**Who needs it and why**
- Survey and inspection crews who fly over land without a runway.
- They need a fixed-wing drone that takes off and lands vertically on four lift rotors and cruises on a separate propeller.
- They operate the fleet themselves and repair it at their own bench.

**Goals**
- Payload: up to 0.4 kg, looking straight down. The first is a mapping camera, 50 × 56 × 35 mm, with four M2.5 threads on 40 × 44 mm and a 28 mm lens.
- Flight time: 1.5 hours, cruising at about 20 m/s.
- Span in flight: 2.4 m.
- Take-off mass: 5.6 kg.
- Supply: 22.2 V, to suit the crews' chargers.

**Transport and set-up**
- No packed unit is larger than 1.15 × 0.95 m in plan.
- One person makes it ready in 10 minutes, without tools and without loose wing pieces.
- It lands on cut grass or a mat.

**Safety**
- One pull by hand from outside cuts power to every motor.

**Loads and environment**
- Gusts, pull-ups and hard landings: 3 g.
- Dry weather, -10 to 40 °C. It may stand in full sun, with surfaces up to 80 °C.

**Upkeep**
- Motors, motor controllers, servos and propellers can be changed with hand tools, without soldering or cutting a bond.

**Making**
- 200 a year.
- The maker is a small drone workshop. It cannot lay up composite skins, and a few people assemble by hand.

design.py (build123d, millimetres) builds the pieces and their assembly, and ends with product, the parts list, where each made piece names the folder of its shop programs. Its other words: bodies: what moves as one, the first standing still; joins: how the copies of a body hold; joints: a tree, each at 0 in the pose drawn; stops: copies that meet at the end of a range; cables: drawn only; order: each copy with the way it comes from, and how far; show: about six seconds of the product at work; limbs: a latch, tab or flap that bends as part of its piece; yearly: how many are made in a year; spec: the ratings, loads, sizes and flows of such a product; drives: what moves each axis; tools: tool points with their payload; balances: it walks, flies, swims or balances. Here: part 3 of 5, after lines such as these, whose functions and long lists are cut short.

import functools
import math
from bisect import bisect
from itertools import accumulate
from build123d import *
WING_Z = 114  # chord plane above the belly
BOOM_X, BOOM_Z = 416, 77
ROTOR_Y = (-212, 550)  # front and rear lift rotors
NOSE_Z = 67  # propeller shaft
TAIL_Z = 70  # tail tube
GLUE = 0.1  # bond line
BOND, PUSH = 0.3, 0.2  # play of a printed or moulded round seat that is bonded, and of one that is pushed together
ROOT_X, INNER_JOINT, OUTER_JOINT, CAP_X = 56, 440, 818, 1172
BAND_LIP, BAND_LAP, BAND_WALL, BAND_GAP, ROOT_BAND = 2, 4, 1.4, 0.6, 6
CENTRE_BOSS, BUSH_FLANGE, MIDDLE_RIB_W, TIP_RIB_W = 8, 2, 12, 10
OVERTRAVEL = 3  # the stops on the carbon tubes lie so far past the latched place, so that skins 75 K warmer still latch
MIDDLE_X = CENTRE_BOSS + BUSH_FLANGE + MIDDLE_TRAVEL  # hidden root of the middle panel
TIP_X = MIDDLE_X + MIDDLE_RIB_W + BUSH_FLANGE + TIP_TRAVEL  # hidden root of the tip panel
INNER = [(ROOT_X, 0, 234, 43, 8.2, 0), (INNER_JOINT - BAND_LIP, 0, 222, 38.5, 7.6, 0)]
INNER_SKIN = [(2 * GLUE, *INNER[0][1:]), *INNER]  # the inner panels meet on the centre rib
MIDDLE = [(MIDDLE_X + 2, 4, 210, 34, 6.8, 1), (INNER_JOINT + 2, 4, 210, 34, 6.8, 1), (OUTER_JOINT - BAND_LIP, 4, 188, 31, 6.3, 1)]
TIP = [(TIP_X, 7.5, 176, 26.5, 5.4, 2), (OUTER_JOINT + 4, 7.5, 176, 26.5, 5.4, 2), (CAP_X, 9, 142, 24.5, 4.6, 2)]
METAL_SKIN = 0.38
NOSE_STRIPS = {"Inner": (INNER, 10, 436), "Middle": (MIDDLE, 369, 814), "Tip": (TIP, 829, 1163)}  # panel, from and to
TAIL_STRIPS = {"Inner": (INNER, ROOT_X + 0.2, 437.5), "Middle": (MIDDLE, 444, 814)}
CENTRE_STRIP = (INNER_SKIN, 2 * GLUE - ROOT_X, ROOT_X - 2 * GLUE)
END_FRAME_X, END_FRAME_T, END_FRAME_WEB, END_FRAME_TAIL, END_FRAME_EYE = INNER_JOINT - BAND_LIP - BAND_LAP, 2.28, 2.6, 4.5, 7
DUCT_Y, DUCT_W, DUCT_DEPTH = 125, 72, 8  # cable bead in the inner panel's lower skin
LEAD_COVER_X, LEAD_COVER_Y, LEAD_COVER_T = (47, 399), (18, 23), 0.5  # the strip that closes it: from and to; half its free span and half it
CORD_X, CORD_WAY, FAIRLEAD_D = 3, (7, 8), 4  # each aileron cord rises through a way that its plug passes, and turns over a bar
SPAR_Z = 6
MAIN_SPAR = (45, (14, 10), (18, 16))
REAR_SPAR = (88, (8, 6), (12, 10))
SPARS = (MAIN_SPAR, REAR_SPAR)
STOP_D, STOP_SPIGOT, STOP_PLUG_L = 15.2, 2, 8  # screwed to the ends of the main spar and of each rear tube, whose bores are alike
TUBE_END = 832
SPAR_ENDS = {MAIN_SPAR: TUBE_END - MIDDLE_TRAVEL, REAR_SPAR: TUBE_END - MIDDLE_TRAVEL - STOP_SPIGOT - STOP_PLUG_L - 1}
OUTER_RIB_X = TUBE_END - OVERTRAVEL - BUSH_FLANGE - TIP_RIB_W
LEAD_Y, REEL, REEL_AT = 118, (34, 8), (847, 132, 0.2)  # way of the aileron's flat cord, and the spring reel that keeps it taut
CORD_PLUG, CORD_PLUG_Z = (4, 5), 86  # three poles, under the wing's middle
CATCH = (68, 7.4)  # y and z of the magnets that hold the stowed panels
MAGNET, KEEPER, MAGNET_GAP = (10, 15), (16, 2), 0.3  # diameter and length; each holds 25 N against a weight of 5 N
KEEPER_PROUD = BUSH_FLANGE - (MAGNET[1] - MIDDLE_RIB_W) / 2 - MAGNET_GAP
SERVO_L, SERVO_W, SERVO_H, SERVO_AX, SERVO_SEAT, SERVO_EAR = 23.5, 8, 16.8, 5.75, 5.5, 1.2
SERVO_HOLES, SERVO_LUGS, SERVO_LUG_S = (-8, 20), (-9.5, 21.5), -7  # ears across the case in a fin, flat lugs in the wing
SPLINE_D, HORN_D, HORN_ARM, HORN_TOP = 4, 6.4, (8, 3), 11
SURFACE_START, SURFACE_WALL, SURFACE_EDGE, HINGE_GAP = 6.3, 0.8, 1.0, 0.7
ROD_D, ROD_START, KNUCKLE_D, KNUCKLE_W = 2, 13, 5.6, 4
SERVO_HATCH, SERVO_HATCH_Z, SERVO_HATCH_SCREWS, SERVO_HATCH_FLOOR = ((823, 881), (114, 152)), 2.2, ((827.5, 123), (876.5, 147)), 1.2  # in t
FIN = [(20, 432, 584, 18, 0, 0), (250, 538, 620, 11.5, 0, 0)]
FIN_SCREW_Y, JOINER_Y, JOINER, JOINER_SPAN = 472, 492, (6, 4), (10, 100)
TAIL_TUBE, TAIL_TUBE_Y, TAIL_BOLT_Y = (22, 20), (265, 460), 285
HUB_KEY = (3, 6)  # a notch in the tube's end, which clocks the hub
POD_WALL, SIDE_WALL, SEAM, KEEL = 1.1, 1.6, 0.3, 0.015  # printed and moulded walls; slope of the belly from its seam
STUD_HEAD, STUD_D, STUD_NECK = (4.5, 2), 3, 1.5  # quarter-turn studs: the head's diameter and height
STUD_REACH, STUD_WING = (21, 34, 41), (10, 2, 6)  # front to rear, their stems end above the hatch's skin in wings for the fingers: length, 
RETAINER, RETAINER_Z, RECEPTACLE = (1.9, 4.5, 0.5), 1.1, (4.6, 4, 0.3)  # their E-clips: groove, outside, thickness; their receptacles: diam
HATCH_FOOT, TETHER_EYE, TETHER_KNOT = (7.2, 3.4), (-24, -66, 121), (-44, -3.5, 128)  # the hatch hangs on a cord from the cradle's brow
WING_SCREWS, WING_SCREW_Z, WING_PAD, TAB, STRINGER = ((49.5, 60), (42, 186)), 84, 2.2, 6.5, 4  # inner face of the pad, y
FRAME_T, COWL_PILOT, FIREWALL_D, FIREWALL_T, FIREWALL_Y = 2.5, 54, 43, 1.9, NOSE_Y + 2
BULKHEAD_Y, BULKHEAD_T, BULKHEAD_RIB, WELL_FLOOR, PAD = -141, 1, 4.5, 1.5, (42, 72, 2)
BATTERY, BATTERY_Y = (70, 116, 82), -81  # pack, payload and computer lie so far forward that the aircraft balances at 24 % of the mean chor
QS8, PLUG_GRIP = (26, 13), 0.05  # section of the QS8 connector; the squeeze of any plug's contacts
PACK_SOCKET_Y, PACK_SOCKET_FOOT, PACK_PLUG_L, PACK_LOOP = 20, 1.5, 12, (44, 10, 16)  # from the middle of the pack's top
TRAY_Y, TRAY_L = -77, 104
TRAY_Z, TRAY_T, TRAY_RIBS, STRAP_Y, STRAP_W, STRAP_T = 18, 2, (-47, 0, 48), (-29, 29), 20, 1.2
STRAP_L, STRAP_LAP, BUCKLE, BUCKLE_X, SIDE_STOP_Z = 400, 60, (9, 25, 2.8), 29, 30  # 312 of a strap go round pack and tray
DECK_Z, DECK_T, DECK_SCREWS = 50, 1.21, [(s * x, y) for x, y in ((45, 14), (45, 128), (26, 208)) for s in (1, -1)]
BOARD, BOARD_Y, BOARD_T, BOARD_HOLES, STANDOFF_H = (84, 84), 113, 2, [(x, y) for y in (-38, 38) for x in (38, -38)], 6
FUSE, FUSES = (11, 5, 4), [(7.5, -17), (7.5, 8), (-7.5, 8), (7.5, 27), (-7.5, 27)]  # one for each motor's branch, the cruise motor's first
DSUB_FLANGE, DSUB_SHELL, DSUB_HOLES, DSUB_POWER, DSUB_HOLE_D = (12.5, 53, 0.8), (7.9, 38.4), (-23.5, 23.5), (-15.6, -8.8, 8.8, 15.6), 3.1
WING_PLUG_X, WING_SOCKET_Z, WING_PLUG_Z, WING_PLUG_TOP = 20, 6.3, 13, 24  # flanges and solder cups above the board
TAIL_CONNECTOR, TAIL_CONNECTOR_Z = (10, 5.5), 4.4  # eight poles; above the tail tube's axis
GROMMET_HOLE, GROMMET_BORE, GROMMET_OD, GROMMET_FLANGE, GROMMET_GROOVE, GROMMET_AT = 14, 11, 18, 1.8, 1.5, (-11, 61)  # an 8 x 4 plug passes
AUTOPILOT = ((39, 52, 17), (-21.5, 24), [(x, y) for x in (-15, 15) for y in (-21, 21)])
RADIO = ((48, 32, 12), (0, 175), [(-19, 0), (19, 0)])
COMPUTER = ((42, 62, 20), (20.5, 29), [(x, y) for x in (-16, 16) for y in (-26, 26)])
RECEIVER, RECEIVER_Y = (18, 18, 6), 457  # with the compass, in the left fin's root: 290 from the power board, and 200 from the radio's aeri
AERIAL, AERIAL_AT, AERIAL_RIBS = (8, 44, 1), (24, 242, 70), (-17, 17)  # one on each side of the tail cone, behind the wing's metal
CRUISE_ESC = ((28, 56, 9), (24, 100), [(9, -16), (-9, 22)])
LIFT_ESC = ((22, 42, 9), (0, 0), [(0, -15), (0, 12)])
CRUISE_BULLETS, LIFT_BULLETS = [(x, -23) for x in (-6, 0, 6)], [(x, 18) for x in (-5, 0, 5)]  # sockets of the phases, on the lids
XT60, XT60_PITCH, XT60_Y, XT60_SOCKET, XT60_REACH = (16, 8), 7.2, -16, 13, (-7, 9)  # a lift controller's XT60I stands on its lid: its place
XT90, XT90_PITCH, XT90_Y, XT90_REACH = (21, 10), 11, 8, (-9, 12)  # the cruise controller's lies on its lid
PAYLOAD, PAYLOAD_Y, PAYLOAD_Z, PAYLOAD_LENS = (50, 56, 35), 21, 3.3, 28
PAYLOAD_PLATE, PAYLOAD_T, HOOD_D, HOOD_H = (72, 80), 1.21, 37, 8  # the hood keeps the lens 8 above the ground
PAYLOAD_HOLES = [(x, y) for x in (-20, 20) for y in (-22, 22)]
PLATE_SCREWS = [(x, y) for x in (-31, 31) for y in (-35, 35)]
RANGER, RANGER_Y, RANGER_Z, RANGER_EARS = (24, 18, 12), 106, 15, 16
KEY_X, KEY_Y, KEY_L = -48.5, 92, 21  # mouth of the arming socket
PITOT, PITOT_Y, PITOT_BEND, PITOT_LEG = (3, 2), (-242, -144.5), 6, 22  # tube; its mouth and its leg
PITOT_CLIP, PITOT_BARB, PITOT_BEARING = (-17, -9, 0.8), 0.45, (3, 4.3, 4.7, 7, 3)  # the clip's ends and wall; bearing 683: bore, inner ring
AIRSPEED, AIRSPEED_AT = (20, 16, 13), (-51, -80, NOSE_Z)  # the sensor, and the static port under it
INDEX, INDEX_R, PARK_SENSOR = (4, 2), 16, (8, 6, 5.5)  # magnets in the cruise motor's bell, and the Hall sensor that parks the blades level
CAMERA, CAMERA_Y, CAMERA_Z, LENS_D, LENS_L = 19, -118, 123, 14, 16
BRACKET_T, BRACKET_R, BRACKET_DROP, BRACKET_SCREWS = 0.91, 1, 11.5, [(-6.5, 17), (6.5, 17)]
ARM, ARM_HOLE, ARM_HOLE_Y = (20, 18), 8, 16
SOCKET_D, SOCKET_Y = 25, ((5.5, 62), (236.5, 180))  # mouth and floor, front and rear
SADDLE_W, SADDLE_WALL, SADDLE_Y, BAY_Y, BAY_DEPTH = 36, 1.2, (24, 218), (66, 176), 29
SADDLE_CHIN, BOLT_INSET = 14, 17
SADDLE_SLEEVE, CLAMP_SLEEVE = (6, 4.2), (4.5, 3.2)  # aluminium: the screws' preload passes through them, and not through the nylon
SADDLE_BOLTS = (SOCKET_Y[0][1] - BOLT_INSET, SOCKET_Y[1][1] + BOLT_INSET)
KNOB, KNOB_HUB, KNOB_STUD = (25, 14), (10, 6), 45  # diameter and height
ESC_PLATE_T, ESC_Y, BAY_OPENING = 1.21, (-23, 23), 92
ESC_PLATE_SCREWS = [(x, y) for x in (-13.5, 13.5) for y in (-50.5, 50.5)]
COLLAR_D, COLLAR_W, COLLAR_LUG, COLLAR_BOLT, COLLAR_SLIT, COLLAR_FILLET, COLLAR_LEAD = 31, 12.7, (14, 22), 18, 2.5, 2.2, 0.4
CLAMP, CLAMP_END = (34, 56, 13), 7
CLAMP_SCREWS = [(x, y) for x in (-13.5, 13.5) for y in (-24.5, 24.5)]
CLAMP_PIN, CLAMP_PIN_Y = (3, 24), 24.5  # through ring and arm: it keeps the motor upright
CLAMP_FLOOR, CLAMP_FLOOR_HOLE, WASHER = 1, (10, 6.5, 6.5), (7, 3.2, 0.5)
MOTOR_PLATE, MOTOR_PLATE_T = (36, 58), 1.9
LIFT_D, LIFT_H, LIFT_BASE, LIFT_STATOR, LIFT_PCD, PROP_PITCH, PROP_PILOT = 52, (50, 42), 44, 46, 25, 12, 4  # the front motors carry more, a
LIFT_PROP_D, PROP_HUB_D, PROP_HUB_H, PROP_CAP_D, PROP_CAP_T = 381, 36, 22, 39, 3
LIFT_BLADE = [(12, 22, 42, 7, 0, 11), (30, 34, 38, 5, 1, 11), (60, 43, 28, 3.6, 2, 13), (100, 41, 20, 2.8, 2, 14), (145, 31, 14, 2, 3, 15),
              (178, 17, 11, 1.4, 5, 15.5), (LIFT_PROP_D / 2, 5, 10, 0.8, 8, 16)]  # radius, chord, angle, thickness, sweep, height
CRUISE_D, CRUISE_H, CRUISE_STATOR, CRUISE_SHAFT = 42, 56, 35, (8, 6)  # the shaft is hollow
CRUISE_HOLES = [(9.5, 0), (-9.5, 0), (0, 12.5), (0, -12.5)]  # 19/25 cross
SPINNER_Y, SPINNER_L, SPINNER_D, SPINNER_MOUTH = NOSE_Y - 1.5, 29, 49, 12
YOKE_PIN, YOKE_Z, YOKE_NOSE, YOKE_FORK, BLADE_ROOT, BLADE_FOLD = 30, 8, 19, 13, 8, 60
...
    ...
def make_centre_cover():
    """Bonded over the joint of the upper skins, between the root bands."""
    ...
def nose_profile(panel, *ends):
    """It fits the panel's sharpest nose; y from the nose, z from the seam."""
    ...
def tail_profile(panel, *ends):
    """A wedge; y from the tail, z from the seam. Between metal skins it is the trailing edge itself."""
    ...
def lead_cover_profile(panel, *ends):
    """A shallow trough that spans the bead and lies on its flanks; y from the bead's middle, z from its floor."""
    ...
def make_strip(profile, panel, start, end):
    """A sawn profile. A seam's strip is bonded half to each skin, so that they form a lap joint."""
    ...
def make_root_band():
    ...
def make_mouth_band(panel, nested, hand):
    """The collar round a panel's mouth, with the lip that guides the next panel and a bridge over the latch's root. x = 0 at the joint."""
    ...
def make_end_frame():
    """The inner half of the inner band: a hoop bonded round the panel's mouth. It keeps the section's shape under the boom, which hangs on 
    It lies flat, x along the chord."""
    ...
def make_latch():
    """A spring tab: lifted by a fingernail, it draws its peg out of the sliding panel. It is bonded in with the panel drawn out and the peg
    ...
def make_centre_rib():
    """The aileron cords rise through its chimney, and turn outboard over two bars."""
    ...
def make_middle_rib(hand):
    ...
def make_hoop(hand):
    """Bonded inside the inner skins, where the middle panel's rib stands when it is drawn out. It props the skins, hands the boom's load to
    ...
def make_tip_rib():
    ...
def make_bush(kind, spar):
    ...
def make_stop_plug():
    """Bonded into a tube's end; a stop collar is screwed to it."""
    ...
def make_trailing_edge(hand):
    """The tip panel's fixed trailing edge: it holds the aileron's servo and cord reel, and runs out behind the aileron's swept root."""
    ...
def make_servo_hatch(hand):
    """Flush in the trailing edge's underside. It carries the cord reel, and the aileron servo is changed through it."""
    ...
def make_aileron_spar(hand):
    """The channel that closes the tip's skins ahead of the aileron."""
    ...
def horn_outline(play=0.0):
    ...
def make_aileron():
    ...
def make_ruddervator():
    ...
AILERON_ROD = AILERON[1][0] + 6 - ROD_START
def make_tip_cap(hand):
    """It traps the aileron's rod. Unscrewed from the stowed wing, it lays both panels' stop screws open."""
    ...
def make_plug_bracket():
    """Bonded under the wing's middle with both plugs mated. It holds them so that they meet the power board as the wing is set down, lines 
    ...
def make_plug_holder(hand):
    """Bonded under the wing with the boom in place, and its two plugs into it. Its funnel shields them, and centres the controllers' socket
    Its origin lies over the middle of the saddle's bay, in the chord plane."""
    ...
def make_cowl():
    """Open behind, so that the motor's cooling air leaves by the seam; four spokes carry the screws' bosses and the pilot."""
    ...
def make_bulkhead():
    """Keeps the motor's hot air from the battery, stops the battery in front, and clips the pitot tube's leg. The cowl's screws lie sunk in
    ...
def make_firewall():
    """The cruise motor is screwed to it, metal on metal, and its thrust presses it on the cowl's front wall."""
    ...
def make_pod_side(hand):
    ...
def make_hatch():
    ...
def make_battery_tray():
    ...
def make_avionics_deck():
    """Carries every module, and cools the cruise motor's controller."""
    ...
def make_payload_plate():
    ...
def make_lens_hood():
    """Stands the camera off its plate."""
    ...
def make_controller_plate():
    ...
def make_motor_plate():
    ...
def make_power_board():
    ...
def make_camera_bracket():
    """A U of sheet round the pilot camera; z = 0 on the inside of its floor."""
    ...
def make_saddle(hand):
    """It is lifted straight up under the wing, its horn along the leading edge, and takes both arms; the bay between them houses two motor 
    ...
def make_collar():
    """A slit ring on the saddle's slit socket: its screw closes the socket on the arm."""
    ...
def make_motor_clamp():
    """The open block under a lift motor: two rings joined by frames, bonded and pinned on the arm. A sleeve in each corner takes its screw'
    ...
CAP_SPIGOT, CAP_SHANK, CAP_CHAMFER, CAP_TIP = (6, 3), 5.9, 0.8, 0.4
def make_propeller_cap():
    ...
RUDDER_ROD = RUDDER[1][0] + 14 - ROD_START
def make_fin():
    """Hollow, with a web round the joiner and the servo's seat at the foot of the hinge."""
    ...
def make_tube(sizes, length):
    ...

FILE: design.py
def make_arm(length):
    """Carbon tube as its supplier cuts it: holes for the saddle's sleeve, the motor's leads and the clamp's pin."""
    with BuildPart() as arm:
        add(make_tube(ARM, length))
        rods([along((0, 0, BOLT_INSET), X)], SADDLE_SLEEVE[0] + GLUE, -ARM[0], ARM[0], CUT)
        rods([along((0, 0, length - CLAMP[1] / 2 + ARM_HOLE_Y), Y)], ARM_HOLE, 0, ARM[0], CUT)
        rods([along((0, 0, length - CLAMP[1] / 2 + CLAMP_PIN_Y), Y)], CLAMP_PIN[0], -ARM[0], ARM[0], CUT)
    return arm.part


def make_tail_tube():
    with BuildPart() as tube:
        add(make_tube(TAIL_TUBE, TAIL_TUBE_Y[1] - TAIL_TUBE_Y[0]))
        rods([along((0, 0, TAIL_BOLT_Y - TAIL_TUBE_Y[0]), X)], 3.1, -20, 20, CUT)
        block(wide(HUB_KEY[0]), (0, 20), about(TAIL_TUBE_Y[1] - TAIL_TUBE_Y[0], 2 * HUB_KEY[1]), CUT)
    return tube.part


MOTOR_FOOT = 5


def make_motor_base(base, stator, height, holes):
    with BuildPart() as foot:
        with BuildSketch():
            Circle(base / 2)
            with PolarLocations(base / 2, 4, 45 if holes is CRUISE_HOLES else 0):
                Circle(base * 0.2, mode=CUT)  # open between the four arms
        extrude(amount=MOTOR_FOOT)
        Cylinder(stator * 0.2, height - 10, align=UP)  # bearing tube
        rods([(x, y, 0) for x, y in holes], 3, 0, MOTOR_FOOT, CUT)
        rods([(0, 0, 0)], 8.2, 0, height, CUT)
    return foot.part


def make_motor_windings(stator, height):
    with BuildPart() as windings:
        rods([(0, 0, 0)], stator - 2, MOTOR_FOOT + 1.5, height - 10)
        rods([(0, 0, 0)], stator, MOTOR_FOOT + 4.5, height - 13)
        rods([(0, 0, 0)], stator * 0.4, 0, height, CUT)
        with PolarLocations(stator * 0.42, 12, 15):
            Box(stator * 0.3, stator * 0.04, 3 * height, mode=CUT)  # between twelve coils
    return windings.part


def make_lift_bell(top):
    r = LIFT_D / 2
    with BuildPart() as bell:
        with BuildSketch(Plane.XZ):
            Polygon((0, 0.5), (4, 0.5), (4, top - 8), (9, top - 8), (9, top - 4), (r - 4.5, top - 4), (r - 4.5, top - 9), (LIFT_STATOR / 2 + 0.3, top - 9.5), (LIFT_STATOR / 2 + 0.3, MOTOR_FOOT + 0.5),
                    (r - 0.6, MOTOR_FOOT + 0.5), (r - 0.6, 11), (r, 11.5), (r, top - 14), (r - 1, top - 13), (r - 2, top - 7), (r - 1, top - 6), (r - 2.5, top - 2), (r - 4, top - 1), (9, top - 1), (9, top),
                    (PROP_PILOT / 2, top), (PROP_PILOT / 2, top + 5), (0, top + 5), align=None)
        revolve(axis=Axis.Z)
        with Locations((0, 0, top - 2)):
            with PolarLocations(15.5, 6, 30):
                Cylinder(4.5, 6, mode=CUT)  # air windows
        with Locations((0, 0, top - 7.5)):
            with PolarLocations(r - 2, 6, 30):
                Box(8, 17, 2.4, mode=CUT)  # and in the rim
        rods([(x, y, top) for x, y in PROP_HOLES], 3, 0, -7, CUT)
    return bell.part


CRUISE_REACH = 20  # shaft ahead of the mounting face


def make_cruise_bell():
    r, top, (shaft, bore) = CRUISE_D / 2, CRUISE_H, (d / 2 for d in CRUISE_SHAFT)
    with BuildPart() as bell:
        with BuildSketch(Plane.XZ):
            Polygon((bore, -CRUISE_REACH), (shaft, -CRUISE_REACH), (shaft, top - 9), (7, top - 9), (7, top - 3), (CRUISE_STATOR / 2 + 0.3, top - 3),
                    (CRUISE_STATOR / 2 + 0.3, MOTOR_FOOT + 0.5), (r, MOTOR_FOOT + 0.5), (r, top - 2), (r - 2, top), (bore, top), align=None)
        revolve(axis=Axis.Z)
        with Locations((0, 0, top - 2)):
            with PolarLocations(12.5, 6, 30):
                Cylinder(4, 6, mode=CUT)
        rods([(s * INDEX_R, 0, top) for s in SIDES], INDEX[0] + GLUE, 0, -INDEX[1], CUT)
    return bell.part


def blade_section(row, hand):
    """A blade's section across y; turning anticlockwise about z, a right-hand blade (hand 1) pulls toward +z."""
    radius, chord, angle, thick, sweep, height = row
    section = (0, -0.4 * chord, 0.6 * chord, thick, 0.03 * chord * (thick < 6), 0)
    turn = math.radians(angle)
    place = lambda p: Vector(hand * (sweep + p.Y * math.cos(turn) + p.Z * math.sin(turn)), radius, height - p.Y * math.sin(turn) + p.Z * math.cos(turn))
    upper, lower = ([place(p) for p in flank(section, side, edge=0.47, count=6)] for side in SIDES)
    return Face(Wire([curve(upper[::-1] + lower[1:]), *lines(lower[-1], upper[-1])]))


def make_lift_propeller(hand):
    with BuildPart() as blade:
        loft([blade_section(row, hand) for row in LIFT_BLADE])
        block(ALL, ALL, (0.5, 40), KEEP)
    with BuildPart() as propeller:
        Cylinder(PROP_HUB_D / 2, PROP_HUB_H, align=UP)
        with PolarLocations(0, 2):
            add(blade.part)
        rods([(0, 0, 0)], PROP_PILOT + 0.1, 0, PROP_HUB_H, CUT)
        rods([(0, 0, PROP_HUB_H)], CAP_SPIGOT[0], 0, -CAP_SPIGOT[1] - 1, CUT)
        rods([(x, y, 0) for x, y in PROP_HOLES], 3.2, 0, PROP_HUB_H, CUT)
    return propeller.part


def make_yoke():
    """Collet, yoke and nut of the folding propeller; z forward from the spinner's back."""
    reach = NOSE_PLACE.position.Y - CRUISE_REACH
    with BuildPart() as yoke:
        Cylinder(SPINNER_D / 2 - 3, 1.5, align=UP)
        with PolarLocations(14, 4, 45):
            Cylinder(5, 10, mode=CUT)
        rods([(0, 0, 0)], 14, 0, YOKE_Z)
        block(wide(YOKE_FORK), wide(2 * YOKE_PIN + 9), (YOKE_Z - 4.5, YOKE_Z + 6))
        for s in SIDES:
            block(wide(BLADE_ROOT + 0.2), (s * (YOKE_PIN - 6), s * 50), (2, YOKE_Z + 4.5), CUT)
            rods([along((0, s * YOKE_PIN, YOKE_Z), X)], 3.1, -10, 10, CUT)
        with BuildSketch(Plane.XY.offset(YOKE_Z + 6)):
            RegularPolygon(6.5, 6, major_radius=False)
        extrude(amount=YOKE_NOSE - YOKE_Z - 6)
        rods([(0, 0, 0)], CRUISE_SHAFT[0], 0, SPINNER_Y - reach + 0.5, CUT)
        rods([(0, 0, 0)], CRUISE_SHAFT[1], 0, SPINNER_L, CUT)
        rods([(0, 0, YOKE_NOSE)], PITOT_BEARING[3] + 0.04, 0, -PITOT_BEARING[4], CUT)  # bored for the pitot tube's bearing
    return yoke.part


def make_spinner():
    r, length = SPINNER_D / 2, SPINNER_L
    with BuildPart() as spinner:
        with BuildSketch(Plane.XZ):
            with BuildLine():
                ThreePointArc((r, 0), (r - 7.9, length / 2), (SPINNER_MOUTH / 2 + 2, length))
                Line((SPINNER_MOUTH / 2 + 2, length), (SPINNER_MOUTH / 2, length))
                ThreePointArc((SPINNER_MOUTH / 2, length), (r - 9.4, length / 2), (r - 3, 1.5))
                Polyline((r - 3, 1.5), (r - 3, 0), (r, 0))
            make_face()
        revolve(axis=Axis.Z)
        block(wide(YOKE_FORK + 0.4), ALL, (1.5, YOKE_Z + 6.2), CUT)
    return spinner.part


def make_nose_blade():
    """y runs out from the pin, z forward."""
    with BuildPart() as blade:
        loft([blade_section(row, 1) for row in NOSE_BLADE])
        rods([along((0, 0, 0), X)], 9, *wide(BLADE_ROOT))
        block(wide(BLADE_ROOT), (0, 12), (-4.5, 4.5))
        with BuildSketch(Plane.XZ.offset(-12)):
            Rectangle(BLADE_ROOT, 9)
        with BuildSketch(Plane.XZ.offset(-22)):
            Rectangle(4, 6)
        loft()
        rods([along((0, 0, 0), X)], 3.1, -10, 10, CUT)
    return blade.part


def make_servo_case(flat=False):
    with BuildPart() as case:
        with Locations((SERVO_L / 2 - SERVO_AX, 0, SERVO_SEAT)):
            Box(SERVO_L, SERVO_W, SERVO_H, align=DOWN)
        fillet(case.edges().filter_by(Axis.Z), 0.8)
        (a, b), plane = (SERVO_LUGS, Plane(along((0, SERVO_EAR / 2, SERVO_LUG_S), Y))) if flat else (SERVO_HOLES, Plane.XY)
        with BuildSketch(plane):
            with Locations(((a + b) / 2, 0)):
                SlotOverall(b - a + 4.2, 5.4)
            with Locations((a, 0), (b, 0)):
                Circle(2.3 / 2, mode=CUT)
        extrude(amount=-SERVO_EAR)
        rods([(0, 0, SERVO_SEAT)], SPLINE_D + 0.1, 0, -4, CUT)
    return case.part


def make_servo_output():
    """Its 25 splines, and those of the horn, are not drawn."""
    with BuildPart() as output:
        rods([(0, 0, 0)], SPLINE_D, SERVO_SEAT - 3.9, HORN_TOP - 0.7)
        chamfer(output.edges().group_by(Axis.Z)[-1], 0.3)
    return output.part


def make_servo_horn():
    with BuildPart() as horn:
        extrude(horn_outline().moved(Pos(0, 0, SURFACE_START)), HORN_TOP - SURFACE_START, dir=Z)
        rods([(0, 0, 0)], SPLINE_D - 0.03, 0, HORN_TOP, CUT)
    return horn.part


MODULE_THREAD, SOCKET_DEPTH = 4, 3


def make_module(module, fins=0, sockets=None, bullets=()):
    """An electronic unit in its case, tapped M2.5 from below; sockets and bullet sockets: x, y on the lid."""
    (width, length, height), _, holes = module
    with BuildPart() as unit:
        with BuildSketch():
            RectangleRounded(width, length, 2.5)
        extrude(amount=height)
        chamfer(unit.edges().group_by(Axis.Z)[-1], 0.8)
        if fins:
            with Locations((0, 0, height)):
                with GridLocations((width - 8) / (fins - 1), 1, fins, 1):
                    Box(1.6, length - 16, 4, mode=CUT)
        for x, y in (sockets or {}).values():
            block((x - 4, x + 4), (y - 2, y + 2), (height - SOCKET_DEPTH, height), CUT)
        for x, y in bullets:
            rods([(x, y, height)], 4.2, 0, -SOCKET_DEPTH, CUT)
        rods([(x, y, 0) for x, y in holes], 2.5, 0, MODULE_THREAD, CUT)
    return unit.part


AUTOPILOT_SOCKETS = dict(zip(("airspeed", "spare", "computer", "signals", "power", "range", "receiver", "radio", "cruise"), [(x, y) for y in (-14, 4, 19) for x in (-12, 0, 12)]))
RADIO_SOCKETS = {"power": (15, -12), "data": (-15, -12), "left aerial": (12, 12), "right aerial": (-12, 12)}
COMPUTER_SOCKETS = {"data": (-12, -26), "camera": (12, -26), "power": (12, 26), "payload": (-12, 26)}


def keyed(section, start, end, play=0.0, mode=Mode.ADD):
    """A connector's body along z; two cut corners key it."""
    with BuildSketch(Plane.XY.offset(start)) as outline:
        Rectangle(section[0] + play, section[1] + play)
        chamfer(outline.vertices().group_by(Axis.X)[0], section[1] / 4)
    extrude(outline.sketch, end - start, dir=Z, mode=mode)


def make_plug(section, start, end):
    with BuildPart() as plug:
        keyed(section, start, end)
    return plug.part


def make_socket(section, wall, length, depth, flange=None):
    """Its mouth is at z = 0, and its contacts grip the plug."""
    with BuildPart() as socket:
        block(wide(section[0] + 2 * wall), wide(section[1] + 2 * wall), (-length, 0))
        if flange:
            block(wide(section[0] + 5), wide(section[1] + 5), flange)
        keyed(section, -depth, 0, -PLUG_GRIP, CUT)
    return socket.part


QS8_TONGUE = (QS8[0] - 3, QS8[1] - 3)
PACK_SOCKET = along((0, PACK_SOCKET_Y, BATTERY[2] + PACK_SOCKET_FOOT + QS8[1] / 2), Y)
ESC_SOCKET = Pos(0, XT60_Y, LIFT_ESC[0][2] + XT60_SOCKET)
CRUISE_SOCKET = along((0, XT90_Y, CRUISE_ESC[0][2] + XT90[1] / 2 + 1), Y)


def make_lift_controller():
    with BuildPart() as controller:
        add(make_module(LIFT_ESC, bullets=LIFT_BULLETS))
        add(ESC_SOCKET * make_socket(XT60, 1, XT60_SOCKET + 1, -XT60_REACH[0]))
    return controller.part


def make_cruise_controller():
    with BuildPart() as controller:
        add(make_module(CRUISE_ESC, bullets=CRUISE_BULLETS))
        add(CRUISE_SOCKET * make_socket(XT90, 1, 14, -XT90_REACH[0]))
    return controller.part


def make_battery():
    width, length, height = PACK_LOOP
    with BuildPart() as pack:
        with BuildSketch():
            RectangleRounded(BATTERY[0], BATTERY[1], 10)
        extrude(amount=BATTERY[2])
        fillet(pack.edges().group_by(Axis.Z)[-1], 2)
        add(PACK_SOCKET * make_socket(QS8_TONGUE, 1.5, 18, 10))
        block(wide(QS8[0]), (PACK_SOCKET_Y - 18, PACK_SOCKET_Y - 2), (BATTERY[2], BATTERY[2] + PACK_SOCKET_FOOT))
        with BuildSketch(Plane(along((0, -1, BATTERY[2] - 1), -Y))):  # the webbing loop by which it is lifted out
            RectangleRounded(width, 2 * height, 12)
            RectangleRounded(width - 2, 2 * height - 2, 11, mode=CUT)
        extrude(amount=length)
    return pack.part


def make_dsub(plug):
    """The socket stands on the board at z = 0, and the plug is drawn mated with it."""
    flange = WING_PLUG_Z if plug else WING_SOCKET_Z - DSUB_FLANGE[2]
    with BuildPart() as dsub:
        with BuildSketch(Plane.XY.offset(flange)):
            RectangleRounded(*DSUB_FLANGE[:2], 1)
            with Locations(*[(0, y) for y in DSUB_HOLES]):
                Circle(DSUB_HOLE_D / 2, mode=CUT)
        extrude(amount=DSUB_FLANGE[2])
        block(wide(10), wide(41), (flange, WING_PLUG_TOP if plug else 0))
        with BuildSketch(Plane.XY.offset(WING_SOCKET_Z + 0.7 * plug)) as shell:
            Trapezoid(DSUB_SHELL[1], DSUB_SHELL[0], 80, rotation=90)
            fillet(shell.vertices(), 2)
            if plug:
                inside = shell.face()
                offset(amount=0.5)
                add(offset(inside, -PLUG_GRIP / 2, mode=Mode.PRIVATE), mode=CUT)
        extrude(amount=6)
    return dsub.part


def make_strap():
    """Closed: its tail is drawn through the buckle, and laid back across the pack on its hook and loop."""
    height = BATTERY[2] + TRAY_T
    with BuildPart() as strap:
        with BuildSketch(Plane.XZ):
            with Locations((0, height / 2)):
                RectangleRounded(BATTERY[0] + 2 * STRAP_T, height + 2 * STRAP_T, STRAP_T)
                Rectangle(BATTERY[0], height, mode=CUT)
        extrude(amount=STRAP_W / 2, both=True)
        block((BUCKLE_X - STRAP_LAP - 2, BUCKLE_X - 2), wide(STRAP_W), (height + STRAP_T, height + 2 * STRAP_T))
        with BuildSketch(Plane.XY.offset(height)):
            with Locations((BUCKLE_X, 0)):
                RectangleRounded(*BUCKLE[:2], 2)
                Rectangle(BUCKLE[0] - 5, STRAP_W, mode=CUT)
        extrude(amount=BUCKLE[2])
    return strap.part


STUD_FOOT = (-RECEPTACLE[2] - 2, -RECEPTACLE[2])


def make_hatch_stud(reach):
    """Pushed down, its T foot parts the receptacle's leaves and locks under them; a quarter turn frees it. z = 0 on the pod's flange."""
    (head, height), seat, (length, thick, rise) = STUD_HEAD, HATCH_FOOT[1], STUD_WING
    with BuildPart() as stud:
        rods([(0, 0, 0)], head, seat, seat + height)
        chamfer(stud.edges().group_by(Axis.Z)[-1], 0.3)
        rods([(0, 0, 0)], STUD_D, 0.1, seat)
        rods([(0, 0, RETAINER_Z)], STUD_D + 1, 0, RETAINER[2] + 0.05, CUT)
        rods([(0, 0, 0)], RETAINER[0], 0.1, seat)
        rods([(0, 0, 0)], STUD_NECK, STUD_FOOT[1], 0.1)
        with BuildPart():
            with Locations((0, 0, STUD_FOOT[0])):
                Cone(STUD_NECK / 2, STUD_D / 2, STUD_FOOT[1] - STUD_FOOT[0], align=UP)
            block(ALL, wide(STUD_NECK + GLUE), ALL, KEEP)
        rods([(0, 0, 0)], STUD_D, seat + height, reach + 2)
        block(wide(thick), wide(length), (reach, reach + rise))
        fillet(stud.edges().filter_by(Axis.X).group_by(Axis.Z)[-1], 2)
    return stud.part


def make_receptacle():
    """A spring clip with two leaves, pressed in from below up to its flange; the leaves' detent is not drawn."""
    d, length, leaf = RECEPTACLE
    with BuildPart() as receptacle:
        Cylinder((d + 0.08) / 2, length, align=DOWN)
        rods([(0, 0, -length)], d + 1.4, 0, -leaf)
        rods([(0, 0, 0)], STUD_D + 0.4, -leaf, -length - leaf, CUT)
        block(wide(STUD_NECK + 0.4), ALL, (0, -length + 1), CUT)
    return receptacle.part


def make_e_clip():
    groove, outside, thickness = RETAINER
    with BuildPart() as clip:
        add(make_tube((outside, groove), thickness))
        block((0, outside), wide(0.85 * groove), ALL, CUT)
    return clip.part


PAYLOAD_SOCKET, CAMERA_SOCKET = (-18, PAYLOAD[1] / 2, 6), (0, (CAMERA - 1) / 2, -2)


def make_payload():
    with BuildPart() as camera:
        add(make_module((PAYLOAD, None, PAYLOAD_HOLES)))
        rods([(0, 0, 0)], PAYLOAD_LENS, 0, -3)
        rods([(0, 0, -2)], PAYLOAD_LENS - 6, 0, -1, CUT)
        block(about(PAYLOAD_SOCKET[0], 8), about(PAYLOAD_SOCKET[1], 2 * SOCKET_DEPTH), about(PAYLOAD_SOCKET[2], 4), CUT)
    return camera.part


def make_pilot_camera():
    with BuildPart() as camera:
        Box(CAMERA, CAMERA - 1, CAMERA)
        fillet(camera.edges().filter_by(Axis.Y), 3)
        lens = along((0, 0.5 - CAMERA / 2, 0), -Y)
        rods([lens], LENS_D, 0, LENS_L)
        rods([lens], LENS_D - 4, LENS_L - 0.8, LENS_L, CUT)
        rods([along((s * CAMERA / 2, 0, 0), X * s) for s in SIDES], 2, 0, -4, CUT)
        block(wide(8), about(CAMERA_SOCKET[1], 2 * SOCKET_DEPTH), about(CAMERA_SOCKET[2], 4), CUT)
    return camera.part


def make_range_sensor():
    with BuildPart() as sensor:
        block(wide(RANGER[0]), wide(RANGER[1]), (-7, RANGER[2] - 7))
        with BuildSketch():
            SlotOverall(2 * RANGER_EARS + 6, 6)
        extrude(amount=1.5)
        rods([(s * RANGER_EARS, 0, 0) for s in SIDES], CLEAR[2], 0, 2, CUT)
        rods([(s * 6, 0, -7) for s in SIDES], 9, 0, 1, CUT)
    return sensor.part


def make_arming_key():
    with BuildPart() as key:
        keyed(QS8_TONGUE, -12, 0)
        block(wide(QS8[0]), wide(QS8[1]), (0, KEY_L))
        rods([along((0, 0, KEY_L - 5), Y)], 5, -10, 10, CUT)  # eye for the pull tag
    return key.part


def make_airspeed_probe():
    """It stands still in the motor's hollow shaft, on a bearing in the yoke's nose, with its mouth in the spinner's open tip, ahead of the nose propeller."""
    with BuildPart() as probe:
        with BuildLine():
            FilletPolyline((0, PITOT_Y[0]), (0, PITOT_Y[1]), (-PITOT_LEG, PITOT_Y[1]), radius=PITOT_BEND)
        with BuildSketch(Plane.XZ.offset(-PITOT_Y[0])):
            Circle(PITOT[0] / 2)
            Circle(PITOT[1] / 2, mode=CUT)
        sweep()
    return probe.part


def make_box(size):
    with BuildPart() as box:
        Box(*size, align=UP)
        fillet(box.edges().filter_by(Axis.Z), 1)
    return box.part


def make_knob():
    (d, height), (hub, neck) = KNOB, KNOB_HUB
    with BuildPart() as knob:
        with BuildSketch(Plane.XY.offset(neck)) as star:
            Circle(d / 2)
            with PolarLocations(d * 0.58, 5):
                Circle(d * 0.2, mode=CUT)
            fillet(star.vertices(), 2)
        extrude(amount=height - neck)
        fillet(knob.edges().group_by(Axis.Z)[-1], 1)
        Cylinder(hub / 2, neck, align=UP)
        Cylinder(2, KNOB_STUD, align=DOWN)
        chamfer(knob.edges().group_by(Axis.Z)[0], 0.5)
    return knob.part


def make_grommet():
    with BuildPart() as grommet:
        with Locations((0, 0, GROMMET_FLANGE / 2), (0, 0, -GROMMET_GROOVE - GROMMET_FLANGE / 2)):
            Cylinder(GROMMET_OD / 2, GROMMET_FLANGE)
        fillet(grommet.edges().filter_by(GeomType.CIRCLE), 0.4 * GROMMET_FLANGE)
        Cylinder(GROMMET_HOLE / 2, GROMMET_GROOVE, align=DOWN)
        Cylinder(GROMMET_BORE / 2, 10, mode=CUT)
    return grommet.part


# Standard parts
def make_screw(d, length, head, height, key, domed=False):
    with BuildPart() as screw:
        Cylinder(head / 2, height, align=UP)
        (fillet if domed else chamfer)(screw.edges().group_by(Axis.Z)[-1], height * (0.75 if domed else 0.1))
        Cylinder(d / 2, length, align=DOWN)
        chamfer(screw.edges().group_by(Axis.Z)[0], d * 0.12)
        with BuildSketch(Plane.XY.offset(height)):
            if key:
                RegularPolygon(key / 2, 6, major_radius=False)
            else:
                Rectangle(d * 0.9, 0.45)
                Rectangle(0.45, d * 0.9)
        extrude(amount=-height * 0.55, mode=CUT)
    return screw.part


def make_cap_screw(d, length):
    return make_screw(d, length, *CAP_HEAD[d])


def make_button_screw(d, length):
    return make_screw(d, length, *BUTTON_HEAD[d], domed=True)


def make_tapping_screw(length):
    return make_screw(2.2, length, 4.2, 1.83, None, domed=True)


def make_pan_screw(length):
    return make_screw(2, length, 4, 1.6, None, domed=True)


def make_countersunk_screw(length):
    with BuildPart() as screw:
        Cylinder(1.5, length, align=DOWN)
        chamfer(screw.edges().group_by(Axis.Z)[0], 0.3)
        Cone(1.5, SUNK_D / 2, SUNK_H, align=DOWN)
        with BuildSketch():
            RegularPolygon(1, 6, major_radius=False)
        extrude(amount=-1.3, mode=CUT)
    return screw.part


def make_insert(d):
    with BuildPart() as insert:
        Cylinder((d + 1) / 2, INSERT_L, align=DOWN)
        Cylinder(d / 2, INSERT_L, align=DOWN, mode=CUT)
    return insert.part


def make_lock_nut(d):
    flats, hexagon, height = LOCK_NUT[d]
    with BuildPart() as nut:
        with BuildSketch():
            RegularPolygon(flats / 2, 6, major_radius=False)
        extrude(amount=hexagon)
        Cylinder(flats / 2 - 0.2, height, align=UP)
        fillet(nut.edges().group_by(Axis.Z)[-1], 0.5)
        Cylinder(d / 2, height, align=UP, mode=CUT)
    return nut.part


def make_disc(d, length):
    with BuildPart() as disc:
        Cylinder(d / 2, length, align=UP)
        chamfer(disc.edges().filter_by(GeomType.CIRCLE), 0.15)
    return disc.part


# Where the copies stand; lists run left, right, and front before rear
WING, TAIL = Pos(0, 0, WING_Z), Pos(0, 0, TAIL_Z)
JOINTS = ((INNER_JOINT, INNER, MIDDLE), (OUTER_JOINT, MIDDLE, TIP))
LATCHES = [WING * Pos(hand * x, 0, 0) * latch_place(x, nested) * Rot(0, 0, 90 - 90 * hand) for x, _, nested in JOINTS for hand in SIDES]
FINS = [TAIL * place for place in FIN_PLACES]
HINGES = [*(WING * aileron_hinge(hand) for hand in SIDES), *(fin * rudder_hinge() for fin in FINS)]
SERVOS = [*HINGES[:2], *(hinge * SERVO_FORWARD for hinge in HINGES[2:])]
SADDLES = [Pos(hand * BOOM_X, 0, BOOM_Z) for hand in SIDES]
BAYS = [saddle * Pos(0, BAY_MIDDLE, -BAY_DEPTH) for saddle in SADDLES]
LIFT_ESCS = [bay * Pos(0, y, 0) * Rot(0, 0, turn) for y, turn in zip(ESC_Y, (180, 0)) for bay in BAYS]
ARMS = [along((hand * BOOM_X, floor, BOOM_Z), Y * way, X * -way) for (_, floor), way in zip(SOCKET_Y, (-1, 1)) for hand in SIDES]
COLLARS = [along((hand * BOOM_X, mouth - way * SEAM, BOOM_Z), Y * -way, X * -way) for (mouth, _), way in zip(SOCKET_Y, (-1, 1)) for hand in SIDES]
MOUNTS = [Location((hand * BOOM_X, y, BOOM_Z), (0, 0, turn)) for y, turn in zip(ROTOR_Y, (180, 0)) for hand in SIDES]
MOTORS = [mount * Pos(0, 0, CLAMP[2] + MOTOR_PLATE_T) for mount in MOUNTS]
PROPS = [motor * Pos(0, 0, LIFT_H[k // 2]) for k, motor in enumerate(MOTORS)]
PROP_HANDS = (-1, 1, 1, -1)  # diagonal rotors turn the same way
SPINNER = along((0, SPINNER_Y, NOSE_Z), -Y, Z)
BLADES = [SPINNER * Rot(0, 0, turn) * Pos(0, YOKE_PIN, YOKE_Z) for turn in (180, 0)]
TRAY, PAYLOAD_AT = Pos(0, TRAY_Y, TRAY_Z), Pos(0, PAYLOAD_Y, PAYLOAD_Z)
PACK = Pos(0, BATTERY_Y, TRAY_Z + TRAY_T)
TOP_MODULES = (AUTOPILOT, RADIO, COMPUTER)
WING_BOLTS = [along((hand * (END_FRAME_X + END_FRAME_T), y, BOOM_Z), X * hand) for hand in SIDES for y in SADDLE_BOLTS]
WING_PLUGS = [Pos(hand * WING_PLUG_X, DUCT_Y, BOARD_TOP) for hand in SIDES]
CRUISE_ESC_AT, CAMERA_AT = Pos(*CRUISE_ESC[1], DECK_Z) * OVER, Pos(0, CAMERA_Y, CAMERA_Z)
TAIL_SOCKET = along((0, TAIL_TUBE_Y[0], TAIL_Z + TAIL_CONNECTOR_Z), Y)
AIRSPEED_PLACE, PARK_PLACE = along(Vector(AIRSPEED_AT) + X * GLUE, X), along((INDEX_R, BULKHEAD_Y - BULKHEAD_T - GLUE, NOSE_Z), -Y)
REELS = [WING * Pos(hand * REEL_AT[0], *REEL_AT[1:]) for hand in SIDES]
CORD_SOCKETS = [along((hand * (CORD_X + 0.3), DUCT_Y + DSUB_HOLES[0] + 0.9 + 7, CORD_PLUG_Z), Y) for hand in SIDES]  # on the plug bracket's front wall
AERIALS = [along((hand * (AERIAL_AT[0] - GLUE), *AERIAL_AT[1:]), -X * hand) for hand in SIDES]
RECEIVER_PLACE = FINS[0] * Pos(FIN[0][0] + RECEIVER[0] / 2, RECEIVER_Y, -RECEIVER[2] / 2)
PITOT_SEAT = SPINNER * Pos(0, 0, YOKE_NOSE - PITOT_BEARING[4])


def on_spar(spar, *stations, way=1):
    """On one spar at each station, left then right, z outboard (or inboard, way -1)."""
    return [WING * along((hand * x, spar[0], SPAR_Z), X * hand * way) for x in stations for hand in SIDES]


def on_catch(x, way=1):
    return [WING * along((hand * x, *CATCH), X * hand * way) for hand in SIDES]


def strips(profile, panel, start, end):
    """The left and the right strip, along the panel's nose or tail."""
    k, strip = 1 if profile is nose_profile else 2, make_strip(profile, panel, start, end)
    a, b = station(panel, start), station(panel, end)
    return [WING * Location((hand * (start + end) / 2, (a[k] + b[k]) / 2, a[5]), hand * math.degrees(math.atan2(b[k] - a[k], end - start))) * strip for hand in SIDES]


def lead_covers():
    (start, end), cover = LEAD_COVER_X, make_strip(lead_cover_profile, INNER, *LEAD_COVER_X)
    low, high = (foil_z(station(INNER, x), DUCT_Y, -1, DUCT_DEPTH) + METAL_SKIN for x in LEAD_COVER_X)
    return [WING * Location((hand * (start + end) / 2, DUCT_Y, (low + high) / 2), (0, -hand * math.degrees(math.atan2(high - low, end - start)), 0)) * cover for hand in SIDES]

def rib_bushes(spar):
    return on_spar(spar, TIP_X) + on_spar(spar, OUTER_RIB_X + TIP_RIB_W, way=-1)


def slider_places(spar):
    """In the sliding tube, where the spar ends when the panel is drawn out."""
    return on_spar(spar, SPAR_ENDS[spar] - OVERTRAVEL, way=-1)


STOP_ENDS = on_spar(MAIN_SPAR, SPAR_ENDS[MAIN_SPAR]) + on_spar(REAR_SPAR, TUBE_END)  # for the middle panels, then for the tips


if __name__ == "__main__":
    insert3, button6, button4 = make_insert(3), make_button_screw(3, 6), make_button_screw(2.5, 4)
    tapping, sunk30, cap30, nut3, nut4 = make_tapping_screw(6.5), make_countersunk_screw(30), make_cap_screw(3, 30), make_lock_nut(3), make_lock_nut(4)
    button35, cap12, cap20, knob, pan4 = make_button_screw(3, 35), make_cap_screw(3, 12), make_cap_screw(3, 20), make_knob(), make_pan_screw(4)
    button8, button12, washer, pin, index = make_button_screw(3, 8), make_button_screw(2.5, 12), make_tube(WASHER[:2], WASHER[2]), make_disc(*CLAMP_PIN), make_disc(*INDEX)
    root_band, end_frame, tip_rib, latch = make_root_band(), make_end_frame(), make_tip_rib(), make_latch()
    bush = {(kind, spar): make_bush(kind, spar) for kind in ("root", "slider", "rib") for spar in SPARS}
    stop_collar, stop_plug, aerial = make_bush("collar", MAIN_SPAR), make_stop_plug(), make_box(AERIAL)
    studs, receptacle, e_clip, fuse = [make_hatch_stud(reach) for reach in STUD_REACH], make_receptacle(), make_e_clip(), make_box(FUSE)
    cord_socket, cord_plug = make_socket(CORD_PLUG, 0.7, 7, 4), make_plug(CORD_PLUG, -4, 3)
    sliding_tube = {spar: make_tube(spar[2], TUBE_END - MIDDLE_X) for spar in SPARS}
    aileron, ruddervator, fin, servo_case, servo_output = make_aileron(), make_ruddervator(), make_fin(), make_servo_case(), make_servo_output()
    wing_servo_case, horn, reel = make_servo_case(flat=True), make_servo_horn(), make_disc(*REEL)
    wing_socket, wing_plug, boom_plug = make_dsub(False), make_dsub(True), make_plug(XT60, *XT60_REACH)
    collar, clamp, motor_plate, controller_plate, cap = make_collar(), make_motor_clamp(), make_motor_plate(), make_controller_plate(), make_propeller_cap()
    lift_base, lift_windings, lift_bell = zip(*[(make_motor_base(LIFT_BASE, LIFT_STATOR, height, LIFT_HOLES), make_motor_windings(LIFT_STATOR, height), make_lift_bell(height)) for height in LIFT_H])
    propeller, arm, blade = {hand: make_lift_propeller(hand) for hand in SIDES}, [make_arm(length) for length in ARM_LENGTHS], make_nose_blade()
    lift_controller, standoff, strap = make_lift_controller(), make_tube((CLINCH_HOLE, 3), STANDOFF_H), make_strap()
    magnet, keeper, saddle_sleeve, clamp_sleeve = make_disc(*MAGNET), make_disc(*KEEPER), make_tube(SADDLE_SLEEVE, SADDLE_W), make_tube(CLAMP_SLEEVE, 2 * CLAMP[2])
    aileron_rod, rudder_rod, joiner = make_tube((ROD_D, 0), AILERON_ROD), make_tube((ROD_D, 0), RUDDER_ROD), make_tube(JOINER, JOINER_SPAN[1] - JOINER_SPAN[0])

    assembly = Compound(children=[
        Location() * make_pod_side(1),  # Pod side left-1
        Location() * make_pod_side(-1),  # Pod side right-1
        Location() * make_cowl(),  # Cowl-1
        Location() * make_hatch(),  # Hatch-1
        *[Pos(seat) * receptacle for seat in HATCH_SEATS],  # Hatch receptacle
        *[Pos(seat) * studs[0] for seat in HATCH_SEATS[:2]],  # Front hatch stud
        *[Pos(seat) * studs[1] for seat in HATCH_SEATS[2:4]],  # Middle hatch stud
        *[Pos(seat) * studs[2] for seat in HATCH_SEATS[4:]],  # Rear hatch stud
        *[Location((x, y, z + RETAINER_Z), 180 * (x < 0)) * e_clip for x, y, z in HATCH_SEATS],  # Stud clip
        *[along(seat, Y) * insert3 for seat in COWL_SEATS],  # Cowl insert
        *[along((x, y + WELL_FLOOR, z), Y) * button8 for x, y, z in WELL_SEATS],  # Cowl screw
        Location() * make_bulkhead(),  # Bulkhead-1
        along((0, BULKHEAD_Y, PACK.position.Z + BATTERY[2] / 2), Y) * make_box(PAD),  # Battery pad-1
        PARK_PLACE * make_box(PARK_SENSOR),  # Parking sensor-1
        Pos(0, 0, NOSE_Z) * make_airspeed_probe(),  # Airspeed probe-1
        AIRSPEED_PLACE * make_box(AIRSPEED),  # Airspeed sensor-1
        along((0, FIREWALL_Y, NOSE_Z), Y) * make_firewall(),  # Firewall-1
        NOSE_PLACE * make_motor_base(CRUISE_D, CRUISE_STATOR, CRUISE_H, CRUISE_HOLES),  # Cruise motor base-1
        NOSE_PLACE * make_motor_windings(CRUISE_STATOR, CRUISE_H),  # Cruise motor windings-1
        NOSE_PLACE * make_cruise_bell(),  # Cruise motor bell-1
        *[NOSE_PLACE * Pos(s * INDEX_R, 0, CRUISE_H - INDEX[1]) * index for s in SIDES],  # Index magnet
        *[along((x, FIREWALL_Y, NOSE_Z + z), -Y) * button6 for x, z in CRUISE_HOLES],  # Cruise motor screw
        SPINNER * make_yoke(),  # Propeller yoke-1
        PITOT_SEAT * make_tube(PITOT_BEARING[1::-1], PITOT_BEARING[4]),  # Pitot bearing inner ring-1
        PITOT_SEAT * make_tube(PITOT_BEARING[3:1:-1], PITOT_BEARING[4]),  # Pitot bearing outer ring-1
        SPINNER * make_spinner(),  # Spinner-1
        *[place * blade for place in BLADES],  # Folding blade
        *[place * along((YOKE_FORK / 2, 0, 0), X) * cap20 for place in BLADES],  # Blade screw
        *[place * along((-YOKE_FORK / 2, 0, 0), -X) * nut3 for place in BLADES],  # Blade nut
        CAMERA_AT * make_pilot_camera(),  # Pilot camera-1
        Pos(0, CAMERA_Y, BRACKET_Z) * make_camera_bracket(),  # Camera bracket-1
        *[along((s * (CAMERA / 2 + BRACKET_T), CAMERA_Y, CAMERA_Z), X * s) * pan4 for s in SIDES],  # Camera screw
        *[Pos(x, CAMERA_Y + y, BRACKET_Z - BRACKET_T) * OVER * tapping for x, y in BRACKET_SCREWS],  # Bracket screw
        TRAY * make_battery_tray(),  # Battery tray-1
        PACK * make_battery(),  # Battery-1
        PACK * PACK_SOCKET * make_plug(QS8_TONGUE, -10, PACK_PLUG_L),  # Battery plug-1
        *[TRAY * Pos(0, y, 0) * strap for y in STRAP_Y],  # Battery strap
        Pos(0, 0, DECK_Z) * make_avionics_deck(),  # Avionics deck-1
        *[Pos(x, y, DECK_Z) * insert3 for x, y in DECK_SCREWS],  # Deck insert
        *[Pos(x, y, DECK_TOP) * button6 for x, y in DECK_SCREWS],  # Deck screw
        Pos(*GROMMET_AT, DECK_TOP) * make_grommet(),  # Grommet-1
        *[Pos(x, BOARD_Y + y, DECK_Z) * standoff for x, y in BOARD_HOLES],  # Standoff
        Pos(0, BOARD_Y, DECK_Z + STANDOFF_H) * make_power_board(),  # Power board-1
        *[Pos(x, BOARD_Y + y, BOARD_TOP) * button6 for x, y in BOARD_HOLES],  # Board screw
        *[place * wing_socket for place in WING_PLUGS],  # Wing socket
        Pos(FUSES[0][0], BOARD_Y + FUSES[0][1], BOARD_TOP) * fuse,  # Cruise fuse-1
        *[Pos(x, BOARD_Y + y, BOARD_TOP) * fuse for x, y in FUSES[1:]],  # Lift fuse
        Pos(*AUTOPILOT[1], DECK_TOP) * make_module(AUTOPILOT, sockets=AUTOPILOT_SOCKETS),  # Autopilot-1
        Pos(*RADIO[1], DECK_TOP) * make_module(RADIO, 9, RADIO_SOCKETS),  # Data radio-1
        Pos(*COMPUTER[1], DECK_TOP) * make_module(COMPUTER, 8, COMPUTER_SOCKETS),  # Mission computer-1
        *[place * aerial for place in AERIALS],  # Aerial
        *[Pos(at[0] + x, at[1] + y, DECK_Z) * OVER * button4 for _, at, holes in TOP_MODULES for x, y in holes],  # Module screw
        CRUISE_ESC_AT * make_cruise_controller(),  # Cruise controller-1
        CRUISE_ESC_AT * CRUISE_SOCKET * make_plug(XT90, *XT90_REACH),  # Cruise plug-1
        *[CRUISE_ESC_AT * Pos(x, y, -DECK_T) * OVER * button4 for x, y in CRUISE_ESC[2]],  # Cruise controller screw
        Pos(0, RANGER_Y, RANGER_Z) * make_range_sensor(),  # Range sensor-1
        *[Pos(s * RANGER_EARS, RANGER_Y, RANGER_Z + 1.5) * tapping for s in SIDES],  # Sensor screw
        KEY_PLACE * make_socket(QS8_TONGUE, 1.5, KEY_L, 12),  # Arming socket-1
        KEY_PLACE * make_arming_key(),  # Arming key-1
        PAYLOAD_AT * Pos(0, 0, -PAYLOAD_T) * make_payload_plate(),  # Payload plate-1
        PAYLOAD_AT * make_lens_hood(),  # Lens hood-1
        PAYLOAD_AT * Pos(0, 0, HOOD_H) * make_payload(),  # Payload camera-1
        *[PAYLOAD_AT * Pos(x, y, -PAYLOAD_T) * OVER * button12 for x, y in PAYLOAD_HOLES],  # Payload screw
        *[PAYLOAD_AT * Pos(x, y, 0) * OVER * insert3 for x, y in PLATE_SCREWS],  # Belly insert
        *[PAYLOAD_AT * Pos(x, y, -PAYLOAD_T) * OVER * button6 for x, y in PLATE_SCREWS],  # Belly screw
        Location() * make_wing_cradle(),  # Wing cradle-1
        WING * make_centre_rib(),  # Centre rib-1
        WING * make_centre_cover(),  # Centre cover-1
        *[place * insert3 for place in WING_SCREW_PLACES],  # Wing insert
        *[place * Pos(0, 0, WING_PAD) * button6 for place in WING_SCREW_PLACES],  # Wing screw
        Location() * make_plug_bracket(),  # Plug bracket-1
        *[place * wing_plug for place in WING_PLUGS],  # Wing plug
        *[place * Pos(0, y, WING_PLUG_Z) * OVER * tapping for place in WING_PLUGS for y in DSUB_HOLES],  # Plug screw
        *[place * cord_socket for place in CORD_SOCKETS],  # Cord socket
        *[place * cord_plug for place in CORD_SOCKETS],  # Cord plug
        on_spar(MAIN_SPAR, -SPAR_ENDS[MAIN_SPAR])[0] * make_tube(MAIN_SPAR[1], 2 * SPAR_ENDS[MAIN_SPAR]),  # Main spar-1
        on_spar(REAR_SPAR, -SPAR_ENDS[REAR_SPAR])[0] * make_tube(REAR_SPAR[1], 2 * SPAR_ENDS[REAR_SPAR]),  # Rear spar-1
        *[place * bush["slider", MAIN_SPAR] for place in slider_places(MAIN_SPAR)],  # Main slider
        *[place * bush["slider", REAR_SPAR] for place in slider_places(REAR_SPAR)],  # Rear slider
        *[place * bush["root", MAIN_SPAR] for place in on_spar(MAIN_SPAR, MIDDLE_X)],  # Main root bush
        *[place * bush["root", REAR_SPAR] for place in on_spar(REAR_SPAR, MIDDLE_X)],  # Rear root bush
        *[place * sliding_tube[MAIN_SPAR] for place in on_spar(MAIN_SPAR, MIDDLE_X)],  # Main tube
        *[place * sliding_tube[REAR_SPAR] for place in on_spar(REAR_SPAR, MIDDLE_X)],  # Rear tube
        *[place * bush["rib", MAIN_SPAR] for place in rib_bushes(MAIN_SPAR)],  # Main rib bush
        *[place * bush["rib", REAR_SPAR] for place in rib_bushes(REAR_SPAR)],  # Rear rib bush
        *[end * Pos(0, 0, -STOP_SPIGOT) * stop_plug for end in STOP_ENDS],  # Stop plug
        *[end * Pos(0, 0, -STOP_SPIGOT) * insert3 for end in STOP_ENDS],  # Stop insert
        *[end * OVER * stop_collar for end in STOP_ENDS],  # Stop collar
        *[end * Pos(0, 0, BUSH_FLANGE) * button8 for end in STOP_ENDS],  # Stop screw
        WING * Pos(MIDDLE_X + MIDDLE_RIB_W / 2, 0, 0) * make_middle_rib(1),  # Middle rib left-1
        WING * Pos(-MIDDLE_X - MIDDLE_RIB_W / 2, 0, 0) * make_middle_rib(-1),  # Middle rib right-1
        *[WING * Pos(hand * (x + TIP_RIB_W / 2), 0, 0) * tip_rib for x in (TIP_X, OUTER_RIB_X) for hand in SIDES],  # Tip rib
        *[place * magnet for place in on_catch(MIDDLE_X + (MIDDLE_RIB_W - MAGNET[1]) / 2)],  # Magnet
        *[place * keeper for place in on_catch(CENTRE_BOSS + KEEPER_PROUD, -1) + on_catch(TIP_X - KEEPER_PROUD)],  # Keeper
        WING * make_hoop(1),  # Hoop left-1
        WING * make_hoop(-1),  # Hoop right-1
        WING * make_skin(INNER_SKIN, 1, 1),  # Inner upper skin left-1
        WING * make_skin(INNER_SKIN, -1, 1),  # Inner lower skin left-1
        WING * make_skin(MIDDLE, 1, 1),  # Middle upper skin left-1
        WING * make_skin(MIDDLE, -1, 1),  # Middle lower skin left-1
        WING * make_skin(TIP, 1, 1),  # Tip upper skin left-1
        WING * make_skin(TIP, -1, 1),  # Tip lower skin left-1
        WING * make_skin(INNER_SKIN, 1, -1),  # Inner upper skin right-1
        WING * make_skin(INNER_SKIN, -1, -1),  # Inner lower skin right-1
        WING * make_skin(MIDDLE, 1, -1),  # Middle upper skin right-1
        WING * make_skin(MIDDLE, -1, -1),  # Middle lower skin right-1
        WING * make_skin(TIP, 1, -1),  # Tip upper skin right-1
        WING * make_skin(TIP, -1, -1),  # Tip lower skin right-1
        *[strip for strip in strips(nose_profile, *NOSE_STRIPS["Inner"])],  # Inner nose strip
        *[strip for strip in strips(nose_profile, *NOSE_STRIPS["Middle"])],  # Middle nose strip
        *[strip for strip in strips(nose_profile, *NOSE_STRIPS["Tip"])],  # Tip nose strip
        *[strip for strip in strips(tail_profile, *TAIL_STRIPS["Inner"])],  # Inner tail strip
        *[strip for strip in strips(tail_profile, *TAIL_STRIPS["Middle"])],  # Middle tail strip
        WING * Pos(0, INNER[0][2], 0) * make_strip(tail_profile, *CENTRE_STRIP),  # Centre tail strip-1
        *[cover for cover in lead_covers()],  # Lead cover
        WING * Pos(BOOM_X, BAY_MIDDLE, 0) * make_plug_holder(1),  # Plug holder left-1
        WING * Pos(-BOOM_X, BAY_MIDDLE, 0) * make_plug_holder(-1),  # Plug holder right-1
        *[WING * along((x, 0, 0), X) * end_frame for x in (END_FRAME_X, -END_FRAME_X - END_FRAME_T)],  # End frame
        *[WING * Pos(x, 0, 0) * root_band for x in (ROOT_X, -ROOT_X - ROOT_BAND)],  # Root band
        WING * Pos(INNER_JOINT, 0, 0) * make_mouth_band(INNER, MIDDLE, 1),  # Inner band left-1
        WING * Pos(-INNER_JOINT, 0, 0) * make_mouth_band(INNER, MIDDLE, -1),  # Inner band right-1
        WING * Pos(OUTER_JOINT, 0, 0) * make_mouth_band(MIDDLE, TIP, 1),  # Outer band left-1
        WING * Pos(-OUTER_JOINT, 0, 0) * make_mouth_band(MIDDLE, TIP, -1),  # Outer band right-1
        *[place * latch for place in LATCHES],  # Latch
        WING * make_trailing_edge(1),  # Trailing edge left-1
        WING * make_trailing_edge(-1),  # Trailing edge right-1
        WING * make_servo_hatch(1),  # Servo hatch left-1
        WING * make_servo_hatch(-1),  # Servo hatch right-1
        *[WING * Pos(hand * x, y, SERVO_HATCH_Z - SERVO_HATCH_FLOOR) * OVER * tapping for hand in SIDES for x, y in SERVO_HATCH_SCREWS],  # Servo hatch screw
        *[place * reel for place in REELS],  # Cord reel
        WING * make_aileron_spar(1),  # Aileron spar left-1
        WING * make_aileron_spar(-1),  # Aileron spar right-1
        WING * make_tip_cap(1),  # Tip cap left-1
        WING * make_tip_cap(-1),  # Tip cap right-1
        *[WING * place * tapping for hand in SIDES for place in cap_screws(hand)],  # Tip cap screw
        *[hinge * aileron for hinge in HINGES[:2]],  # Aileron
        *[hinge * Pos(0, 0, ROD_START) * aileron_rod for hinge in HINGES[:2]],  # Aileron rod
        *[place * wing_servo_case for place in SERVOS[:2]],  # Wing servo case
        *[place * servo_output for place in SERVOS[:2]],  # Wing servo output
        *[WING * lug * tapping for hand in SIDES for lug in servo_lugs(hand)],  # Wing servo screw
        *[place * servo_case for place in SERVOS[2:]],  # Servo case
        *[place * servo_output for place in SERVOS[2:]],  # Servo output
        *[place * Pos(x, 0, -SERVO_EAR) * OVER * tapping for place in SERVOS[2:] for x in SERVO_HOLES],  # Servo screw
        *[hinge * horn for hinge in HINGES],  # Servo horn
        SADDLES[0] * make_saddle(1),  # Saddle left-1
        SADDLES[1] * make_saddle(-1),  # Saddle right-1
        *[place * knob for place in WING_BOLTS],  # Saddle bolt
        *[place * Pos(0, 0, -SADDLE_W - END_FRAME_T) * saddle_sleeve for place in WING_BOLTS],  # Saddle sleeve
        *[place * Pos(0, 0, -SADDLE_W - END_FRAME_T) * OVER * nut4 for place in WING_BOLTS],  # Saddle nut
        *[bay * Pos(0, 0, -ESC_PLATE_T) * controller_plate for bay in BAYS],  # Controller plate
        *[bay * Pos(x, y, -ESC_PLATE_T) * OVER * tapping for bay in BAYS for x, y in ESC_PLATE_SCREWS],  # Plate screw
        *[place * lift_controller for place in LIFT_ESCS],  # Lift controller
        *[place * Pos(x, y, -ESC_PLATE_T) * OVER * button4 for place in LIFT_ESCS for x, y in LIFT_ESC[2]],  # Lift controller screw
        *[place * ESC_SOCKET * boom_plug for place in LIFT_ESCS],  # Boom plug
        *[place * arm[0] for place in ARMS[:2]],  # Front arm
        *[place * arm[1] for place in ARMS[2:]],  # Rear arm
        *[place * collar for place in COLLARS],  # Collar
        *[place * along((COLLAR_LUG[0] / 2, COLLAR_BOLT, COLLAR_W / 2), X) * cap12 for place in COLLARS],  # Collar screw
        *[mount * clamp for mount in MOUNTS],  # Motor clamp
        *[mount * Pos(0, CLAMP_PIN_Y, CLAMP[2] - CLAMP_PIN[1] - PUSH) * pin for mount in MOUNTS],  # Clamp pin
        *[mount * Pos(0, 0, CLAMP[2]) * motor_plate for mount in MOUNTS],  # Motor plate
        *[mount * Pos(x, y, -CLAMP[2]) * clamp_sleeve for mount in MOUNTS for x, y in CLAMP_SCREWS],  # Clamp sleeve
        *[mount * Pos(x, y, -CLAMP[2] - WASHER[2]) * washer for mount in MOUNTS for x, y in CLAMP_SCREWS],  # Clamp washer
        *[motor * Pos(x, y, 0) * button35 for motor in MOTORS for x, y in CLAMP_SCREWS],  # Clamp screw
